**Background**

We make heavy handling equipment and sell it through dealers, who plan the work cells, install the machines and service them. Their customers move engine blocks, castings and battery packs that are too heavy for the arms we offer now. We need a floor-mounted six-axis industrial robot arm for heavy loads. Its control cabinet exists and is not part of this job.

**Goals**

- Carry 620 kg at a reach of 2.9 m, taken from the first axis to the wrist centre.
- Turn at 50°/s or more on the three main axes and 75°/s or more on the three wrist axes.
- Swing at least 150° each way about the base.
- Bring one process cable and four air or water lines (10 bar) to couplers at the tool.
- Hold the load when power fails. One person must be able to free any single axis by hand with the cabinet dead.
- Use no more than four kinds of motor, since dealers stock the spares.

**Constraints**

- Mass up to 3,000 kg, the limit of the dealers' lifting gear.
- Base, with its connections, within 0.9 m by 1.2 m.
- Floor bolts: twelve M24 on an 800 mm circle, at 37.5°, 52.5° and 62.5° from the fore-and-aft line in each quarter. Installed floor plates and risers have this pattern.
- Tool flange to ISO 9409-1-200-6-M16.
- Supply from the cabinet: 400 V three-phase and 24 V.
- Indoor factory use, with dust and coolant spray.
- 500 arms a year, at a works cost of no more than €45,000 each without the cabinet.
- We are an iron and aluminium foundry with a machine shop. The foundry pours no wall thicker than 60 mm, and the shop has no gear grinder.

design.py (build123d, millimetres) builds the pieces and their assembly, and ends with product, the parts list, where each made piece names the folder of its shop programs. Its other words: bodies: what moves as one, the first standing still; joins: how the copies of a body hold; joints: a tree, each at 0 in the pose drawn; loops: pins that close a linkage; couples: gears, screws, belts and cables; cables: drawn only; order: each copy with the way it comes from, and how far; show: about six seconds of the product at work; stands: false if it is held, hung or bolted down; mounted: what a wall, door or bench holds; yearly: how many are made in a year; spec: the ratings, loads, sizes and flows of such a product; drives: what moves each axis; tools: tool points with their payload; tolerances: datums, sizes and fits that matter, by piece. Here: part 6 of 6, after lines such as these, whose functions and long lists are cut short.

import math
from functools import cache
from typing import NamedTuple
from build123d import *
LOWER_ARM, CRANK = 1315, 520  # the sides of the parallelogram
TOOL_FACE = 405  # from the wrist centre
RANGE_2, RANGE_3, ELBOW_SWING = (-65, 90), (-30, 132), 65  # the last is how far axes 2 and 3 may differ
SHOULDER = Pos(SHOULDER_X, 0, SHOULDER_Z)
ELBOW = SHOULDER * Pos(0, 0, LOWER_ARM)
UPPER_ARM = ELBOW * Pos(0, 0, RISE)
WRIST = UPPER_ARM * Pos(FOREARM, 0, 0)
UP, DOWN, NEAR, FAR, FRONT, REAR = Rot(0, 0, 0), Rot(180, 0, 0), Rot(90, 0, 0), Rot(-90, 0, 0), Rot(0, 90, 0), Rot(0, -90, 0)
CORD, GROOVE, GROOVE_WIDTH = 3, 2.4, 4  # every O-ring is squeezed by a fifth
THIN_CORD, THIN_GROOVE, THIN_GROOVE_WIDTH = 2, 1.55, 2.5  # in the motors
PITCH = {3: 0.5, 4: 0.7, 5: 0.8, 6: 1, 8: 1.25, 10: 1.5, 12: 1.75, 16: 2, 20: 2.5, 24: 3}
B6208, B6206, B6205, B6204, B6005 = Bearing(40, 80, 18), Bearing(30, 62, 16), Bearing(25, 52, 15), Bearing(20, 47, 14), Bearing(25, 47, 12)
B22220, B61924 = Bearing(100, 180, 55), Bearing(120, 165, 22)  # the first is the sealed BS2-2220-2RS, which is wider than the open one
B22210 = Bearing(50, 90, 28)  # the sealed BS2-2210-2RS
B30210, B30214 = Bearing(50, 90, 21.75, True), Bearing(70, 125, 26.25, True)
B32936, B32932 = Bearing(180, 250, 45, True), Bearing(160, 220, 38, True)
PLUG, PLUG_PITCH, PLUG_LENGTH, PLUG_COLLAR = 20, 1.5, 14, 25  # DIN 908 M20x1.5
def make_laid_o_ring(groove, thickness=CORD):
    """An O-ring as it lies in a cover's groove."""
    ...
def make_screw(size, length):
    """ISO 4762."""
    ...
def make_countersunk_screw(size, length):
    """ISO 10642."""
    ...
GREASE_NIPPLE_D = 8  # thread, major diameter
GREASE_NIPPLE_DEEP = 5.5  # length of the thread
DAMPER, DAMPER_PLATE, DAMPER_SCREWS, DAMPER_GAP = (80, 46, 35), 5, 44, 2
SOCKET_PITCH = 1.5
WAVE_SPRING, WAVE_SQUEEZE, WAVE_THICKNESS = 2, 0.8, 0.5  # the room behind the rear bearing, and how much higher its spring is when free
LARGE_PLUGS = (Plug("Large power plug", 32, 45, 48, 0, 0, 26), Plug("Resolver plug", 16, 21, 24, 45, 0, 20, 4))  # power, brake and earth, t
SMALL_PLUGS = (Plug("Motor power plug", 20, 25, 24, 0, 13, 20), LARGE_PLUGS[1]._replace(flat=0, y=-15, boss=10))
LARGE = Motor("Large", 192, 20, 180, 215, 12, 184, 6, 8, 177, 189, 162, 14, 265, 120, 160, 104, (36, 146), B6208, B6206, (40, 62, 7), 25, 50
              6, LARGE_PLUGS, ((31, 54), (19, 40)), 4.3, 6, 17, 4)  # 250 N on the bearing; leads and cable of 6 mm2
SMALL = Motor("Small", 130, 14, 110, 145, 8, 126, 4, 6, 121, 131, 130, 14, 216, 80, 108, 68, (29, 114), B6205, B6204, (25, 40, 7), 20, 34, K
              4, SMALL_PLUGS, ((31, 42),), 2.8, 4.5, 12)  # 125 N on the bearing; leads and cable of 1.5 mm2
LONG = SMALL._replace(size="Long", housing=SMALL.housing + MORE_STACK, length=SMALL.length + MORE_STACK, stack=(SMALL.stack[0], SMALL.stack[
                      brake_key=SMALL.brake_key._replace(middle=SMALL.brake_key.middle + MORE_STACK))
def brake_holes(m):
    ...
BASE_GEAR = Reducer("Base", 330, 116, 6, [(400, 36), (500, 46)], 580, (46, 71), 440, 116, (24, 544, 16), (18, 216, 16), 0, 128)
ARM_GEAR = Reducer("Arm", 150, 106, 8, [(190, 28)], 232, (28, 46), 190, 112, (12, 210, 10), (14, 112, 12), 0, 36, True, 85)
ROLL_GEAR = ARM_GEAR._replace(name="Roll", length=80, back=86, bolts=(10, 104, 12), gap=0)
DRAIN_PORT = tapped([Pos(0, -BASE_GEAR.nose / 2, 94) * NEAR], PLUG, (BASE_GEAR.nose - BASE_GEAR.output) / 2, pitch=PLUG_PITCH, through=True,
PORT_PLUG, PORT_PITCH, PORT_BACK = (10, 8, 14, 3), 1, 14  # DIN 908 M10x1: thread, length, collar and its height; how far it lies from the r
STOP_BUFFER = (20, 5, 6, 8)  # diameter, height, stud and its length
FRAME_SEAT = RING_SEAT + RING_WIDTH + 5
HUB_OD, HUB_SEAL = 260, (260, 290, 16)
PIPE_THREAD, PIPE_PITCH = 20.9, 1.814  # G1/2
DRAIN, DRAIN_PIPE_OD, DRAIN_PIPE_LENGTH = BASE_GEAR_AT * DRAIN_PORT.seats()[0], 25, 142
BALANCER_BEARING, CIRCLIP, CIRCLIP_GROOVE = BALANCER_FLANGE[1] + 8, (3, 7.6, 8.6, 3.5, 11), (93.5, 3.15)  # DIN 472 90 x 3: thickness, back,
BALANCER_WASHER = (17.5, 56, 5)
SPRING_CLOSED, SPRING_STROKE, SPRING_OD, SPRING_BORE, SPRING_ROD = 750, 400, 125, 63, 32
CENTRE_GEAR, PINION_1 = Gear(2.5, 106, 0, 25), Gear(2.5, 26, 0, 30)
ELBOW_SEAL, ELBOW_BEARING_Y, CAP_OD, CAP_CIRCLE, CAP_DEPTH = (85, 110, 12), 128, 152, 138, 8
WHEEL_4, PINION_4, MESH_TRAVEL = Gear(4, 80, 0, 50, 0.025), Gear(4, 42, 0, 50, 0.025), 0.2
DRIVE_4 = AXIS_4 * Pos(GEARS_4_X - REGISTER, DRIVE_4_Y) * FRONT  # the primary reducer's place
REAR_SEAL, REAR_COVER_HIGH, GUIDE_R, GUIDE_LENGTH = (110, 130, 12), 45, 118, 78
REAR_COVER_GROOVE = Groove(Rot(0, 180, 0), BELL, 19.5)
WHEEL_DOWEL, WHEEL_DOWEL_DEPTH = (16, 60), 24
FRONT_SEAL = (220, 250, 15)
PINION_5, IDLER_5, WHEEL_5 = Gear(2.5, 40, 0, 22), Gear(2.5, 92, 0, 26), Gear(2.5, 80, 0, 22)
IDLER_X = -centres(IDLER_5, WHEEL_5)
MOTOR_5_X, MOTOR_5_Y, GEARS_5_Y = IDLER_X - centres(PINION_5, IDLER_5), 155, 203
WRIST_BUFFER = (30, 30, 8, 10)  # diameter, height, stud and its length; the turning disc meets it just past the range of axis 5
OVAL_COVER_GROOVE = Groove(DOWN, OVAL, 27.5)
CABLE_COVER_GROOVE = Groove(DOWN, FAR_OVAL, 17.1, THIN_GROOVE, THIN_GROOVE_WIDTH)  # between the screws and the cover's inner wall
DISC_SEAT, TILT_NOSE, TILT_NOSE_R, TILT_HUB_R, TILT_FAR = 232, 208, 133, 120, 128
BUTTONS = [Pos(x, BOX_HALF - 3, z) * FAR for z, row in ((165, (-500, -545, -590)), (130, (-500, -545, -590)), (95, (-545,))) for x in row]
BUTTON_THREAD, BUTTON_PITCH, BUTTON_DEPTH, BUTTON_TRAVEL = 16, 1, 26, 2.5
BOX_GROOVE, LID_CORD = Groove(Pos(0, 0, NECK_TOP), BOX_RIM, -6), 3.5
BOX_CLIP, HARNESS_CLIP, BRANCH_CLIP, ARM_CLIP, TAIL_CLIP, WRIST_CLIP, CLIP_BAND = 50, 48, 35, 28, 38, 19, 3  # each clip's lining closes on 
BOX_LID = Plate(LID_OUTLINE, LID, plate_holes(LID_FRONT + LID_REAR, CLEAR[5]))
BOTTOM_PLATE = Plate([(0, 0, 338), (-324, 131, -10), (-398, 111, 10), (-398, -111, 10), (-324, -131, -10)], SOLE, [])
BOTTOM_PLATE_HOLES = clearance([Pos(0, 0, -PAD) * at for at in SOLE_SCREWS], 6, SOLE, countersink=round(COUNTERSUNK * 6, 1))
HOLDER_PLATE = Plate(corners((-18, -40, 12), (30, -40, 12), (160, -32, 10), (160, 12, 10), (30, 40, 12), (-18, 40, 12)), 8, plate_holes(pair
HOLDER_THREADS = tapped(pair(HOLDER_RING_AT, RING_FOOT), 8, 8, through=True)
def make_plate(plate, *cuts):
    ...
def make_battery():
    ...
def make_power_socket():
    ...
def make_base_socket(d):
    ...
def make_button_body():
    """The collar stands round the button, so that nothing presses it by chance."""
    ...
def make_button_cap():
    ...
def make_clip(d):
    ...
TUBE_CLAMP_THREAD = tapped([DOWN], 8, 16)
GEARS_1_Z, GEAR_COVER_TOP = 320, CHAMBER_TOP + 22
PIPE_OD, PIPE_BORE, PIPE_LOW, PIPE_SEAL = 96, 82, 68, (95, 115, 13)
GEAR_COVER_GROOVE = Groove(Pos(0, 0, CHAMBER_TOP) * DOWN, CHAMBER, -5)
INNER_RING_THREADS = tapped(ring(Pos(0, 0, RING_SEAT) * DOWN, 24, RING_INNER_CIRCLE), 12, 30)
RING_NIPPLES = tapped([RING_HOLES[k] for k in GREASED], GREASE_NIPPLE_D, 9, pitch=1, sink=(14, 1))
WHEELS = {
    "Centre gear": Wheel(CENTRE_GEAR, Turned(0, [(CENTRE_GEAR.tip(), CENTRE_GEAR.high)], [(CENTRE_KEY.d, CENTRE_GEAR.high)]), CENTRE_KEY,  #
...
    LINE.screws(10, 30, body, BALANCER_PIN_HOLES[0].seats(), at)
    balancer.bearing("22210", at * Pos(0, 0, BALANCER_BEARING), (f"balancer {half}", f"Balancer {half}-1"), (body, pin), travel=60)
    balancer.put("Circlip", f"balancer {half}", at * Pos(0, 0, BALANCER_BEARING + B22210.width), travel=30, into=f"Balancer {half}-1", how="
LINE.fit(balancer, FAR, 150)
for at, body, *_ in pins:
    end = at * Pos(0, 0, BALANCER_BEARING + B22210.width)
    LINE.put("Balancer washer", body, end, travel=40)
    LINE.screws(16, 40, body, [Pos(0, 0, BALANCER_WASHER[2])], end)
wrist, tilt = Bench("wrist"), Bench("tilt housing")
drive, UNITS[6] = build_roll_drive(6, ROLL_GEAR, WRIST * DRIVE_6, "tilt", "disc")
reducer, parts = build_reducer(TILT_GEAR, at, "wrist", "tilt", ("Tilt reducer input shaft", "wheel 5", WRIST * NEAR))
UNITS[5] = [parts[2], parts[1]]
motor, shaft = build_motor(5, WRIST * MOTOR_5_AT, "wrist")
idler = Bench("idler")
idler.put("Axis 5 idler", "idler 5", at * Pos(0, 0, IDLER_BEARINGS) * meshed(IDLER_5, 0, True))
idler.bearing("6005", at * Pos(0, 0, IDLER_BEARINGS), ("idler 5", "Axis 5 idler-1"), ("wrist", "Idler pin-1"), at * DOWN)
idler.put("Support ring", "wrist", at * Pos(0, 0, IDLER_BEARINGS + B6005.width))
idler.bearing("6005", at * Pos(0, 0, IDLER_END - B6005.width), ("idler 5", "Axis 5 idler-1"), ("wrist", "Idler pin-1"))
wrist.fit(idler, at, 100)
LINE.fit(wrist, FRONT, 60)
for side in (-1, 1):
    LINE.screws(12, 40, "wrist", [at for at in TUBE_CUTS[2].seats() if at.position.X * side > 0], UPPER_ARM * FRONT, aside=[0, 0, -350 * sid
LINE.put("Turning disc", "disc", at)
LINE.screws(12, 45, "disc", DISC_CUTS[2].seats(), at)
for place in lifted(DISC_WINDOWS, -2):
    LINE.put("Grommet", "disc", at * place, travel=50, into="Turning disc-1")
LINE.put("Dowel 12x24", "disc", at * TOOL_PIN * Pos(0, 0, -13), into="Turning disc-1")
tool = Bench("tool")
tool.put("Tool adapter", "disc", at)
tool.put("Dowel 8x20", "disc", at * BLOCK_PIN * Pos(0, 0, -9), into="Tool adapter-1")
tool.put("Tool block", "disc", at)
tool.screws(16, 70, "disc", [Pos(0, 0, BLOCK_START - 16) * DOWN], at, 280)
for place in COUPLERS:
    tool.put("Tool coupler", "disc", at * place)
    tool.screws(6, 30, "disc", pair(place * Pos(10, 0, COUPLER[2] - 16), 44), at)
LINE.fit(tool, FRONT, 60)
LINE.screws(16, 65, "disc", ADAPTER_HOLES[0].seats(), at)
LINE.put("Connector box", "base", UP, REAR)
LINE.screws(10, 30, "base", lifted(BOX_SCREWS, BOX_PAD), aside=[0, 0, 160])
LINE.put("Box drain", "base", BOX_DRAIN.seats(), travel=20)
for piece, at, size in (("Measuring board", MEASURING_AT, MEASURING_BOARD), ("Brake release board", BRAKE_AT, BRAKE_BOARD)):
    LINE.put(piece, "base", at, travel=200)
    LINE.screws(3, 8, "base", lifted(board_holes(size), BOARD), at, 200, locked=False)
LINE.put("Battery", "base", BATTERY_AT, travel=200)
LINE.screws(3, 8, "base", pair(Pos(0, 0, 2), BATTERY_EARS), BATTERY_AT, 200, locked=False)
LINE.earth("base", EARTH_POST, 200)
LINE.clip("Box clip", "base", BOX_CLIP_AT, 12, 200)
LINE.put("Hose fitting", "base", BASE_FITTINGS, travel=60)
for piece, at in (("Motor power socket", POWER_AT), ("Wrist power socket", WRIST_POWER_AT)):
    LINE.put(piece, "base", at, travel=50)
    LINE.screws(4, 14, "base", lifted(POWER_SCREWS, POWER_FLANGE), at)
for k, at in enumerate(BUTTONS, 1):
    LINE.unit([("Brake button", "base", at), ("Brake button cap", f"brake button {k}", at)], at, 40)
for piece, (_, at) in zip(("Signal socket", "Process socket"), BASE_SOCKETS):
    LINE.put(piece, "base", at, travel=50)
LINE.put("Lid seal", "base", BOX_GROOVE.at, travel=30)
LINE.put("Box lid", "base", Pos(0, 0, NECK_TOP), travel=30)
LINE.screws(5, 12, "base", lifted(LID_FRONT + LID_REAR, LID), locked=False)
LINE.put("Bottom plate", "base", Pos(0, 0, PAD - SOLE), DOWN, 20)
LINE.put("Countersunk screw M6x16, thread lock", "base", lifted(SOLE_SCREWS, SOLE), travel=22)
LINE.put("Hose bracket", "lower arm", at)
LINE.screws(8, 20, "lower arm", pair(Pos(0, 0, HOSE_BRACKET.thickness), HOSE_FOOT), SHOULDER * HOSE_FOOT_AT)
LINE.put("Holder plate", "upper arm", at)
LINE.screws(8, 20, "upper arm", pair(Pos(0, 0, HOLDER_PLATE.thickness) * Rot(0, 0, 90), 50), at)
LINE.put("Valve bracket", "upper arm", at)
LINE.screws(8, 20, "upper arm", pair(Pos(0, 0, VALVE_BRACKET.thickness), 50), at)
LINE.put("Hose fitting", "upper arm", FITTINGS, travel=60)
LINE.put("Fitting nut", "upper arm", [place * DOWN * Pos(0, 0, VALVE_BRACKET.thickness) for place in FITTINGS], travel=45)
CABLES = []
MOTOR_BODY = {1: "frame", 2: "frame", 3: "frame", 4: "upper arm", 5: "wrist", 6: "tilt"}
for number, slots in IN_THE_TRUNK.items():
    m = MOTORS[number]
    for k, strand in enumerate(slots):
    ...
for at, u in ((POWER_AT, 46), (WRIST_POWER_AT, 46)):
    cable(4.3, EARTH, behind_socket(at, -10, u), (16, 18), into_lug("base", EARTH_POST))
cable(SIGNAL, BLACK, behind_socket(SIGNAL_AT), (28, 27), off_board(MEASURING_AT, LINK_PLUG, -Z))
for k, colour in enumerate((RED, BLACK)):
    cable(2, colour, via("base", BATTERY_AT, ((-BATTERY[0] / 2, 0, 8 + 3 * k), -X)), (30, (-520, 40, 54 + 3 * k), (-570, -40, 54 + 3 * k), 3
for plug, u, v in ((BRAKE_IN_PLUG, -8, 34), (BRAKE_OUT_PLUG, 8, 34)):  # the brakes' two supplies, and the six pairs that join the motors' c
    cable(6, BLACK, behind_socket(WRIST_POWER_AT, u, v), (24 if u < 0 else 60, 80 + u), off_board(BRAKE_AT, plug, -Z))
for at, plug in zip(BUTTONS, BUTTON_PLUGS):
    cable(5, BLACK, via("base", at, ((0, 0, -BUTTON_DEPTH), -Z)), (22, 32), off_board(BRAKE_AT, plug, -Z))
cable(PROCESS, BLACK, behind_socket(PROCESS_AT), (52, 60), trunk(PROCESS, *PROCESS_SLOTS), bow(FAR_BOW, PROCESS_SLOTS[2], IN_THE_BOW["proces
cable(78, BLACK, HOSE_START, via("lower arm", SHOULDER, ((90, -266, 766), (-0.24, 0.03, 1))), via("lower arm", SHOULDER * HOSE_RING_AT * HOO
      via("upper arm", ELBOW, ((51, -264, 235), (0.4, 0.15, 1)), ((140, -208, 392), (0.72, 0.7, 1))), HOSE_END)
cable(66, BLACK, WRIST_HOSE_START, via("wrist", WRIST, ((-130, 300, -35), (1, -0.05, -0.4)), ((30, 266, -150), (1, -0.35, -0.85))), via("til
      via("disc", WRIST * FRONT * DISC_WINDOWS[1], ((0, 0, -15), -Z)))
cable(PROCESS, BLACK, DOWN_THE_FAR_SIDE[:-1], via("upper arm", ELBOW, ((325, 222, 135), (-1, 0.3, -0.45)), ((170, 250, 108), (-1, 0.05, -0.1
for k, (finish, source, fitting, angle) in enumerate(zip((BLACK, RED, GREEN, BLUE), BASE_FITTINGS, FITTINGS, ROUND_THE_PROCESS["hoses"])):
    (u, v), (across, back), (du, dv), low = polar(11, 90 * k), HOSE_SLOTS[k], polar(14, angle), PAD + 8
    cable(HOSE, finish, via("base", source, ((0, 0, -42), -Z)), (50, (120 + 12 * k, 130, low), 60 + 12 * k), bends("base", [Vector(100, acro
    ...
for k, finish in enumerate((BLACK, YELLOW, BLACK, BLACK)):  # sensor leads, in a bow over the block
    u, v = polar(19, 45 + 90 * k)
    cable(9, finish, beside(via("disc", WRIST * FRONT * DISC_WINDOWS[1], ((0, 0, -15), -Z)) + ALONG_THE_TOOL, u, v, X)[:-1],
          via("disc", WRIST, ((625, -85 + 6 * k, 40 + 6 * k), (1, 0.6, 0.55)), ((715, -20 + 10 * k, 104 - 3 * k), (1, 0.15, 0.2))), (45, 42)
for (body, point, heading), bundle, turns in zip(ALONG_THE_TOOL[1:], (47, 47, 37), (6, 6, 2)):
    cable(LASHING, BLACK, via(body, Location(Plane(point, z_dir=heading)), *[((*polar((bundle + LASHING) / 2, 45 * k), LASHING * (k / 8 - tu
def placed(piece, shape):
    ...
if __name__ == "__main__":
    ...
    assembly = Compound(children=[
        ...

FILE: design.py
        *placed("Battery", make_battery()),  # Battery
        *placed("Box clip", make_clip(BOX_CLIP)),  # Box clip
        *placed("Hose fitting", make_fitting()),  # Hose fitting
        *placed("Motor power socket", make_power_socket()),  # Motor power socket
        *placed("Screw M4x14, thread lock", make_screw(4, 14)),  # Screw M4x14, thread lock
        *placed("Wrist power socket", make_power_socket()),  # Wrist power socket
        *placed("Brake button", make_button_body()),  # Brake button
        *placed("Brake button cap", make_button_cap()),  # Brake button cap
        *placed("Signal socket", make_base_socket(25)),  # Signal socket
        *placed("Process socket", make_base_socket(32)),  # Process socket
        *placed("Lid seal", make_laid_o_ring(BOX_GROOVE, LID_CORD)),  # Lid seal
        *placed("Box lid", make_plate(BOX_LID)),  # Box lid
        *placed("Screw M5x12", make_screw(5, 12)),  # Screw M5x12
        *placed("Bottom plate", make_plate(BOTTOM_PLATE, BOTTOM_PLATE_HOLES)),  # Bottom plate
        *placed("Countersunk screw M6x16, thread lock", make_countersunk_screw(6, 16)),  # Countersunk screw M6x16, thread lock
        *placed("Hose bracket", make_bracket(HOSE_BRACKET)),  # Hose bracket
        *placed("Hose ring foot", make_hoop_foot()),  # Hose ring foot
        *placed("Screw M8x30, thread lock", make_screw(8, 30)),  # Screw M8x30, thread lock
        *placed("Hose ring cap", make_hoop_cap()),  # Hose ring cap
        *placed("Screw M6x35, thread lock", make_screw(6, 35)),  # Screw M6x35, thread lock
        *placed("Holder plate", make_plate(HOLDER_PLATE, HOLDER_THREADS)),  # Holder plate
        *placed("Valve bracket", make_bracket(VALVE_BRACKET)),  # Valve bracket
        *placed("Fitting nut", make_fitting_nut()),  # Fitting nut
    ])

# ---------------------------------------------------------------- the product
WHITE, IRON, ALU, STEEL, GEAR_STEEL = "#e9e9e6 paint", "ductile iron", "aluminium A356", "alloy steel 42CrMo4", "case-hardening steel 16MnCr5"
MADE = {
    (IRON, WHITE): ["Base", "Frame", "Lower arm", "Crank", "Rod", "Arm housing", "Arm tube", "Wrist housing", "Tilt housing"],
    ("cast iron", WHITE): ["Counterweight", "Motor flange", "Large motor housing"],
    (IRON, "#b9a888 paint"): ["Turning disc"],
    (ALU, WHITE): ["Gear cover", "Connector box", "Rear cover", "Oval cover", "Cable cover", "Small motor housing", "Long motor housing", "Large motor cover", "Small motor cover"],
    (ALU, "#cfd0d2 paint"): ["Hose ring foot", "Hose ring cap"],
    ("aluminium 6061-T6", WHITE): ["Elbow cap", "Large end shield", "Small end shield"],
    ("aluminium 6061-T6", "aluminium"): ["Tool block"],
    ("mild steel S235", WHITE): ["Box lid"],
    ("mild steel S235", "blackened steel"): ["Foot pad"],
    ("mild steel S235", "zinc steel"): ["Bearing retainer", "Holder plate", "Hose bracket", "Valve bracket", "Harness bracket", "Branch bracket", "Bottom plate"],
    ("steel C45", "#1d1f26 paint"): ["Tool adapter"],
    ("steel C45", "blackened steel"): ["Axis 1 hub", "Cable pipe"],
    ("steel C45", WHITE): ["Motor plate"],
    ("steel C45", "steel"): ["Rod spacer", "Rod washer"],
    ("structural steel S355", WHITE): ["Stop pin"],
    (STEEL, WHITE): ["Rod pin", "Rod bush", "Balancer pin"],
    (STEEL, "steel"): ["Support shaft", "Elbow shaft", "Idler pin", "Wrist support shaft", "Large motor shaft", "Small motor shaft", "Long motor shaft"],
    (GEAR_STEEL, "steel"): list(WHEELS),
    ("PA6", "black plastic"): ["Cable guide"],
    ("FR4", "green"): ["Measuring board", "Brake release board"]}
for (material, finish), names in MADE.items():
    PIECES.update({name: {"folder": name.lower().replace(" ", "_"), "material": material, "finish": finish} for name in names})


def buy(name, finish, material, parts, **more):
    """parts: each piece of the unit with its grams, and its tapped holes if it has any."""
    for piece, (grams, *holes) in parts.items():
        PIECES[piece] = {"bought": name, "finish": finish, "material": material, "grams": grams, **({"threads": [t for h in holes for t in h.threads()]} if holes else {}), **more}


def male(d, pitch, start, end):
    return [{"male": True, "d": d, "pitch": pitch, "from": [0, 0, start], "to": [0, 0, end]}]


def female(d, pitch, start, end):
    return [{"male": False, "d": d, "pitch": pitch, "from": [0, 0, start], "to": [0, 0, end]}]


RATIO = {1: 52, 2: 360, 3: 360, 4: 150, 5: 141, 6: 141}  # of the reducers alone
buy("sealed hollow cycloidal reducer without main bearings, 7000 N m, ratio 52", "dark grey steel", STEEL, {"Base reducer case": (56000, DRAIN_PORT), "Base reducer output": (62000, BASE_GEAR.output_threads()), "Base reducer centre sleeve": (10000,)})
buy("sealed cycloidal reducer with main bearings, 9000 N m, 22500 N m for start and stop, ratio 360", "dark grey steel", STEEL, {"Shoulder reducer case": (34000,), "Shoulder reducer output": (76000,), "Shoulder reducer input gear": (2400,)})
buy("sealed cycloidal reducer with main bearings, 2300 N m, ratio 150", "dark grey steel", STEEL, {"Arm reducer case": (10200, ARM_GEAR.plate_threads(), ARM_GEAR.oil_ports()), "Arm reducer output": (13000, ARM_GEAR.output_threads()), "Arm reducer input gear": (580,)})
buy("sealed cycloidal reducer with main bearings, 4400 N m, ratio 141", "dark grey steel", STEEL, {"Tilt reducer case": (16000,), "Tilt reducer output": (26000,), "Tilt reducer input shaft": (950, TILT_INPUT_THREAD)})
buy("sealed cycloidal reducer with main bearings, 1600 N m, ratio 141", "dark grey steel", STEEL, {"Roll reducer case": (8000, ROLL_GEAR.plate_threads(), ROLL_GEAR.oil_ports()), "Roll reducer output": (10000, ROLL_GEAR.output_threads()), "Roll reducer input gear": (410,)})
SLEWING_RING = "sealed crossed roller bearing 290 x 440 x 50 with two grease ways, bolted, static 650 kN"
buy(SLEWING_RING, WHITE, "bearing steel 100Cr6", {"Slewing ring inner": (13000, INNER_RING_THREADS), "Slewing ring outer": (15400, RING_NIPPLES)})
buy(SLEWING_RING, "black rubber", "rubber NBR", {"Slewing ring seal": (25,)})
BALANCER = f"pulling gas spring 28000 N, rising to 38000 N, with eyes and charging valve, {SPRING_CLOSED} long, stroke {SPRING_STROKE}, nitrogen at 120 bar"
buy(BALANCER, WHITE, "structural steel S355", {"Balancer tube": (25000,)})
buy(BALANCER, "chrome", STEEL, {"Balancer rod": (6000,)})
buy(f"internal circlip DIN 472 {B22210.od} x {CIRCLIP[0]}", "blackened steel", "spring steel C75S", {"Circlip": (38,)}, flexible=True)
buy("large washer DIN 440, {} x {} x {}".format(*BALANCER_WASHER), "zinc steel", "mild steel S235", {"Balancer washer": (87,)})
for number, kind, b, grams in (("6208", "deep groove ball", B6208, 370), ("6206", "deep groove ball", B6206, 200), ("6205", "deep groove ball", B6205, 130), ("6204", "deep groove ball", B6204, 110),
                               ("6005", "deep groove ball", B6005, 80), ("61924", "sealed deep groove ball", B61924, 1200),
                               ("22220", "BS2-2220-2RS, the sealed form of spherical roller", B22220, 5500), ("22210", "BS2-2210-2RS, the sealed form of spherical roller", B22210, 700),
                               ("30210", "taper roller", B30210, 540), ("30214", "taper roller", B30214, 1250), ("32936", "taper roller", B32936, 6650), ("32932", "taper roller", B32932, 4200)):
    buy(f"{kind} bearing {number}, {b.bore} x {b.od} x {b.width}", "ground steel", "bearing steel 100Cr6", {f"Bearing {number} outer ring": (round(0.4 * grams),), f"Bearing {number} inner ring": (round(0.6 * grams),)})
for m, torque, amps, grams in ((LARGE, 36, 22, (10300, 5400)), (LONG, 17, 14, (5100, 2470)), (SMALL, 12, 10, (3700, 1750))):
    buy(f"frameless servo motor {m.stator} x {m.stack[1] - m.stack[0]}, {torque} N m, 400 V, {amps} A, with thermistor", "copper", "laminated silicon steel, copper, magnets", {f"{m.size} stator": (grams[0],), f"{m.size} rotor": (grams[1],)})
for m, brake, watts, grams in ((LARGE, 100, 40, (4600, 700)), (SMALL, 28, 22, (1200, 250))):
    buy(f"spring-applied brake {brake} N m, 24 V, {watts} W", "zinc steel", "mild steel S235", {f"{m.size} brake body": (grams[0], brake_holes(m)[1]), f"{m.size} brake disc": (grams[1],)})
    buy(f"wave spring washer {m.rear.od - 9} x {m.rear.od - 0.5} x {WAVE_THICKNESS} for bearings, {m.waves} waves, {WAVE_SPRING + WAVE_SQUEEZE} high", "blackened steel", "spring steel C75S", {f"{m.size} wave spring": (3,)}, flexible=True)
buy("brushless resolver size 21, 7 V, 4 kHz", "steel", "laminated silicon steel, copper", {"Resolver stator": (210,), "Resolver rotor": (90,)})
for piece, size, grams in (("Large motor seal", LARGE.seal, 27), ("Small motor seal", SMALL.seal, 12), ("Axis 1 seal", HUB_SEAL, 330), ("Tube seal", FRONT_SEAL, 270), ("Rear seal", REAR_SEAL, 85), ("Elbow seal", ELBOW_SEAL, 80), ("Pipe seal", PIPE_SEAL, 70),
                           ("Rod seal", ROD_SEAL, 55)):
    buy("rotary shaft seal {} x {} x {}, type A, nbr".format(*size), "black rubber", "rubber NBR", {piece: (grams,)})
for piece, groove, cord in (("Gear cover O-ring", GEAR_COVER_GROOVE, CORD), ("Rear cover O-ring", REAR_COVER_GROOVE, CORD), ("Oval cover O-ring", OVAL_COVER_GROOVE, CORD), ("Cable cover O-ring", CABLE_COVER_GROOVE, THIN_CORD),
                            ("Large cover O-ring", LARGE.cover_groove(), THIN_CORD), ("Small cover O-ring", SMALL.cover_groove(), THIN_CORD)):
    bore = round(groove.path().length / math.pi) - cord
    buy(f"O-ring {bore} x {cord}, nbr", "black rubber", "rubber NBR", {piece: (round(bore * cord ** 2 / 324, 1),)})
buy(f"sponge cord ring {LID_CORD} thick, {BOX_GROOVE.path().length:.0f} long, epdm", "black rubber", "foam", {"Lid seal": (7,)})
for size, grams in (("10x8x45", 27), ("8x7x25", 10), ("6x6x32", 9), ("6x6x18", 5), ("12x8x21", 14), ("10x8x20", 11)):
    buy(f"parallel key DIN 6885 A {size}", "steel", "steel C45", {f"Key {size}": (grams,)})
PIECES.update({f"Dowel {size}": {"bought": f"ISO2338 {size}"} for size in ("8x20", "8x24", "10x24", "12x24")})
buy("hardened dowel pin with internal thread ISO 8735 A, {} m6 x {}".format(*WHEEL_DOWEL), "ground steel", "bearing steel 100Cr6", {"Wheel dowel": (86,)})
PIECES.update({f"Set screw {size}, thread lock": {"bought": f"ISO4026 {size}"} for size in ("M6x10", "M10x16", "M12x20")})
PIECES["Countersunk screw M6x16, thread lock"] = {"bought": "ISO10642 M6x16", "finish": "zinc steel"}
buy("socket cap screw M24x60, 12.9", "blackened steel", "bolt steel 23MnB4", {"Anchor bolt": (340,)}, threads=male(24, PITCH[24], 0, -60))
buy("hardened washer 25 x 50 x 4", "blackened steel", "steel C45", {"Anchor washer": (46,)})
buy("large washer 10.5 x 30 x 2.5", "zinc steel", "mild steel S235", {"Idler washer": (12,)})
buy("hardened end washer 8.5 x 40 x 3", "blackened steel", "steel C45", {"End washer": (28,)})
buy("large washer 5.3 x 20 x 1.5", "zinc steel", "mild steel S235", {"Resolver washer": (3,)})
buy("shim ring DIN 988, 160 x 180 x 1", "steel", "spring steel C75S", {"Shim": (41,)})
buy("support ring DIN 988, 25 x 35 x 2", "steel", "spring steel C75S", {"Support ring": (7,)})
buy("flanged compression limiter 7 x 10 x 6", "zinc steel", "mild steel S235", {"Sleeve": (2,)})
buy("crimp ring terminal M5 for the earth wire, with toothed washer", "tin", "copper", {"Earth lug": (3,)})

for piece, d, grams in (("Box clip", BOX_CLIP, 29), ("Harness clip", HARNESS_CLIP, 28), ("Branch clip", BRANCH_CLIP, 22), ("Arm clip", ARM_CLIP, 18), ("Tail clip", TAIL_CLIP, 23), ("Wrist clip", WRIST_CLIP, 14)):
    buy(f"rubber-lined P-clip {d}, for M6", "zinc steel", "mild steel S235", {piece: (grams,)})
buy(f"rubber-lined pipe clamp {TAIL_CLIP} on a stem, M8", "zinc steel", "mild steel S235", {"Tube clamp": (95, TUBE_CLAMP_THREAD)})
buy("grease nipple M8x1, DIN 71412 A, straight", "zinc steel", "zinc steel", {"Grease nipple": (4.4,)}, threads=male(GREASE_NIPPLE_D, 1, -GREASE_NIPPLE_DEEP, 0))
buy("breather plug M20x1.5 with filter", "black plastic", "PA6", {"Breather": (14,)}, threads=male(PLUG, PLUG_PITCH, 0, -12))
buy("splash-proof drain plug M20x1.5 for enclosures", "black plastic", "PA6", {"Box drain": (13,)}, threads=male(PLUG, PLUG_PITCH, 0, -8))
buy(f"drain extension M20x1.5 x {DRAIN_PIPE_LENGTH} with bonded seal", "zinc steel", "mild steel S235", {"Drain pipe": (410,)},
    threads=male(PLUG, PLUG_PITCH, 0, -12) + female(PLUG, PLUG_PITCH, DRAIN_PIPE_LENGTH, DRAIN_PIPE_LENGTH - 14))
buy("panel push button 16 mm with guard collar, momentary, 5 A at 24 V DC, IP67", "stainless steel", "stainless steel 304", {"Brake button": (20,), "Brake button cap": (3,)})
PIECES["Brake button"]["threads"] = male(BUTTON_THREAD, BUTTON_PITCH, 0, -15)
buy("screw plug DIN908 M20x1.5 with bonded seal", "zinc steel", "mild steel S235", {"Oil plug": (42,)}, threads=male(PLUG, PLUG_PITCH, 0, -PLUG_LENGTH))
buy("screw plug DIN908 M10x1 with bonded seal", "zinc steel", "mild steel S235", {"Reducer plug": (8,)}, threads=male(PORT_PLUG[0], PORT_PITCH, 0, -PORT_PLUG[1]))
buy("taper screw plug DIN906 M20x1.5", "zinc steel", "mild steel S235", {"Drain plug": (20,)}, threads=male(PLUG, PLUG_PITCH, 0, -10))
buy("slotted lock nut KM14, M70x2", "steel", "steel C45", {"Lock nut, thread lock": (240,)}, threads=female(B30214.bore, NUT_PITCH, 0, NUT[1]))
buy("polyurethane buffer {} x {}, stud M{}".format(*WRIST_BUFFER), "black rubber", "TPU", {"Buffer": (34,)}, threads=male(8, PITCH[8], 0, -WRIST_BUFFER[3]))
buy("polyurethane buffer {} x {}, stud M{}".format(*STOP_BUFFER), "black rubber", "TPU", {"Stop buffer": (6,)}, threads=male(6, PITCH[6], 0, -STOP_BUFFER[3]))
buy("polyurethane damper block {} x {} x {} on a steel plate".format(*DAMPER), "black rubber", "TPU", {"Damper": (260,)})
for plug, kind, rating, grams in ((LARGE_PLUGS[0], "motor", "630 V, 100 A", 290), (SMALL_PLUGS[0], "motor", "630 V, 40 A", 70), (LARGE_PLUGS[1], "signal", "8 poles, 60 V, 3 A", 45)):
    buy(f"keyed round {kind} connector, socket M{plug.thread}x{SOCKET_PITCH} with its seal and plug with cable grip and screen clamp, IP67, {rating}", "nickel", "brass C360", {plug.name: (grams,)}, threads=male(plug.thread, SOCKET_PITCH, 0, -8))
buy("keyed modular power socket in a bulkhead housing of size 24 B, 9 poles of 100 A and earth, 690 V", "grey paint", "aluminium A380", {"Motor power socket": (520,)})
buy("keyed modular power socket in a bulkhead housing of size 24 B, 9 poles of 40 A, 6 of 16 A and earth, 500 V", "grey paint", "aluminium A380", {"Wrist power socket": (420,)})
buy("keyed round signal socket M25x1.5, 12 poles, 60 V, 5 A", "nickel", "zinc", {"Signal socket": (90,)}, threads=male(25, 1.5, 0, -12))
buy("keyed round process socket M32x1.5, 19 poles, 250 V, 10 A", "nickel", "zinc", {"Process socket": (150,)}, threads=male(32, 1.5, 0, -12))
buy("lithium battery pack 3.6 V, 17 Ah, with protection and plug", "black plastic", "ABS", {"Battery": (115,)})
buy("bulkhead hose fitting G1/2", "brass", "brass CW617N", {"Hose fitting": (190,)}, threads=male(PIPE_THREAD, PIPE_PITCH, 0, -18))
buy("hex lock nut G1/2, 27 across flats", "brass", "brass CW617N", {"Fitting nut": (12,)}, threads=female(PIPE_THREAD, PIPE_PITCH, 0, 5))
buy("heavy grout of cement and steel shot, 5.5 kg a litre", "dark grey paint", "steel shot, cement", {"Ballast": (114000,)})
buy("air and signal coupler block", "black plastic", "PA6-GF30", {"Tool coupler": (160,)})
buy(f"snap-in bell-mouth bushing for a conduit of {PIPE_BORE} bore", "black plastic", "PA6", {"Bell mouth": (21,)})
buy("push-in rubber grommet 68 x 80", "black rubber", "rubber EPDM", {"Grommet": (55,)})


def hinge(name, on, moves, at, limits=None, **more):
    return {"name": name, "type": "hinge", "on": on, "moves": moves, "at": [round(v, 3) for v in at.position], "axis": way(at), **({"range": limits} if limits else {}), **more}


def geared(follows, drive, ratio, between, unit=False):
    return {"follows": follows, "drive": drive, "ratio": ratio, "between": between, **({"unit": True} if unit else {})}


# N m rated and peak, the lesser of the reducer's rating and of motor x ratio x 0.87, and degrees a second
# The balancer keeps what the drive of axis 2 holds under its rating, with any load and at any reach. Axis 3 is sized for the mean of a work cycle: with the full load
# and the upper arm level it is between rated and peak, and the controller lets its brake take the load when the robot stands still.
# The drives of axes 4 and 5 give 10 A, or 12 N m at the motor: so much the long motors keep up, shut in and uncooled.
# Axis 1 is held to 60 degrees a second, so that its stop can take the moving arm.
RATINGS = {1: (6600, 17500, 60), 2: (9000, 22500, 60), 3: (9000, 22500, 60), 4: (2980, 8900, 85), 5: (2940, 8800, 85), 6: (1470, 4000, 115)}

product = {
    "name": "Heavy-payload six-axis industrial robot arm",
    "yearly": 500,
    "pieces": PIECES,
    "bodies": BODIES,
    "joins": JOINS,
    "joints": [
        hinge("axis 1", "base", "frame", Pos(0, 0, FRAME_SEAT), [-170, 170]),
        hinge("axis 2", "frame", "lower arm", SHOULDER * FAR, list(RANGE_2), after={"axis 3": 12}),
        hinge("axis 3", "frame", "crank", SHOULDER * FAR, list(RANGE_3), after={"axis 2": 51}),
        hinge("elbow", "lower arm", "upper arm", ELBOW * FAR),
        hinge("rod pivot", "crank", "rod", SHOULDER * Pos(-CRANK, 0) * FAR),
        hinge("balancer eye", "lower arm", "balancer tube", HIGH_EYE),
        {**hinge("balancer stroke", "balancer tube", "balancer rod", LOW_EYE * FAR), "type": "slide"},
        hinge("axis 4", "upper arm", "wrist", UPPER_ARM * FRONT, [-300, 300]),
        hinge("axis 5", "wrist", "tilt", WRIST * FAR, [-130, 130]),
        hinge("axis 6", "tilt", "disc", WRIST * Pos(DISC_SEAT, 0) * FRONT, [-360, 360]),  # with the wrist hose fitted, the controller narrows axes 5 and 6
        hinge("centre gear", "frame", "centre gear", Pos(0, 0, GEARS_1_Z)),
        hinge("pinion 4", "upper arm", "pinion 4", ELBOW * DRIVE_4),
        hinge("wheel 5", "wrist", "wheel 5", WRIST * Pos(0, -GEARS_5_Y) * FAR),
        hinge("idler 5", "wrist", "idler 5", WRIST * Pos(IDLER_X, -GEARS_5_Y) * FAR),
        *[hinge(f"rotor {k}", body, f"rotor {k}", MOTOR_AT[k]) for k, body in MOTOR_BODY.items()],
        *[{**hinge(f"brake button {k}", "base", f"brake button {k}", at * DOWN, [0, BUTTON_TRAVEL]), "type": "slide"} for k, at in enumerate(BUTTONS, 1)]],
    "loops": [{"between": ["rod", "upper arm"], "at": list((ELBOW * Pos(-CRANK, 0)).position), "axis": [0, 1, 0]},
              {"between": ["balancer rod", "frame"], "at": list(LOW_EYE.position), "axis": [0, 1, 0]}],
    "couples": [
        geared("centre gear", "axis 1", RATIO[1], UNITS[1], True),
        geared("rotor 1", "centre gear", -CENTRE_GEAR.teeth / PINION_1.teeth, ["Axis 1 pinion-1", "Centre gear-1"]),
        geared("rotor 2", "axis 2", RATIO[2], UNITS[2], True),
        geared("rotor 3", "axis 3", -RATIO[3], UNITS[3], True),
        geared("pinion 4", "axis 4", -WHEEL_4.teeth / PINION_4.teeth, ["Axis 4 pinion-1", "Axis 4 wheel-1"]),
        geared("rotor 4", "pinion 4", RATIO[4], UNITS[4], True),
        geared("wheel 5", "axis 5", RATIO[5], UNITS[5], True),
        geared("idler 5", "wheel 5", -WHEEL_5.teeth / IDLER_5.teeth, ["Axis 5 idler-1", "Axis 5 wheel-1"]),
        geared("rotor 5", "idler 5", -IDLER_5.teeth / PINION_5.teeth, ["Axis 5 pinion-1", "Axis 5 idler-1"]),
        geared("rotor 6", "axis 6", -RATIO[6], UNITS[6], True)],
    "drives": [{"joint": f"axis {k}", "by": DRIVE_PARTS[k], "rated": rated, "peak": peak, "speed": speed, "brake": True} for k, (rated, peak, speed) in RATINGS.items()],
    "tools": [{"on": "Turning disc-1", "at": list((WRIST * Pos(TOOL_FACE, 0)).position), "payload_kg": 620}],
    # Supply, all from the control cabinet through the base's sockets:
    #   400 V, three phases from each of six servo drives: 22 A (60 A peak) on axes 1 to 3, from the motor power socket by 6 mm2 to each large power plug;
    #     10 A (30 A peak) on axes 4 to 6, from the wrist power socket by 1.5 mm2 to each motor power plug; fuses and overload trips are in the cabinet;
    #   protective earth: power socket, a lug of its own in the box, and a core of each motor's cable to a lug on its end shield;
    #   24 V, 8 A that opens all brakes (3 x 40 W, 3 x 22 W): wrist power socket, brake release board, then two cores of each motor's cable; a 26 V suppressor across each coil lets its brake close at once;
    #   24 V, 8 A for the brake buttons, on poles of its own in the wrist power socket, where a battery is plugged in if the cabinet is dead: it reaches a coil only through two contacts in series,
    #     the enabling button's and that axis's, by 0.75 mm2; a sense line on a further pole tells the cabinet if any coil is live after a stop, and it then cuts this supply too;
    #   24 V, 0.3 A and the serial link for the measuring board: signal socket; without them its 3.6 V battery runs the controller, which pulses the resolvers and goes on counting their turns;
    #   each resolver and winding thermistor: one cable of four screened pairs from its plug on the measuring board, whose ninth pole grounds the screen, to the motor's resolver plug;
    #     the motors' power cables are screened too, and earthed through their plugs' shells at both ends;
    #   the tool's 24 V, 10 A and fieldbus: process socket, outer hose, hollow wrist, wrist hose, coupler;
    #   the tool's air and water, 10 bar: four fittings on the base's skirt, outer hose, four fittings on the valve bracket, hollow wrist, wrist hose, couplers.
    # Every cable and hose that passes through axis 1 is of a torsion-rated robot type.
    # The stop button is on the cabinet's pendant: its two channels drop the drives' contactors and the 24 V that opens all brakes, and the springs close them. The robot works in a guarded cell.
    "cables": CABLES,
    "order": LINE.steps,

    "show": [
        {"move": {"axis 1": -60, "axis 2": 5, "axis 3": 50, "axis 5": 40}, "seconds": 1.3},
        {"move": {"axis 2": 15, "axis 3": 78, "axis 5": 12, "axis 6": 90}, "seconds": 0.9},
        {"move": {"axis 1": 10, "axis 2": -15, "axis 3": -10, "axis 4": 90, "axis 5": -40, "axis 6": -90}, "seconds": 1.9},
        {"move": {"axis 1": 115, "axis 2": 45, "axis 3": 20, "axis 4": 0, "axis 5": 70, "axis 6": 0}, "seconds": 2.2},
        {"move": {"axis 1": 0, "axis 2": 0, "axis 3": 0, "axis 5": 0}, "seconds": 2.2}],
    "tolerances": {"together": [["Wrist housing", "Oval cover"], ["Frame", "Gear cover"], ["Arm housing", "Rear cover"], ["Arm tube", "Axis 4 wheel"]]},
    "stands": False,
    "mounted": [f"Foot pad-{k + 1}" for k in range(4)],
    "spec": {"grams": 2620000, "volts": 400, "watts": 6000}}
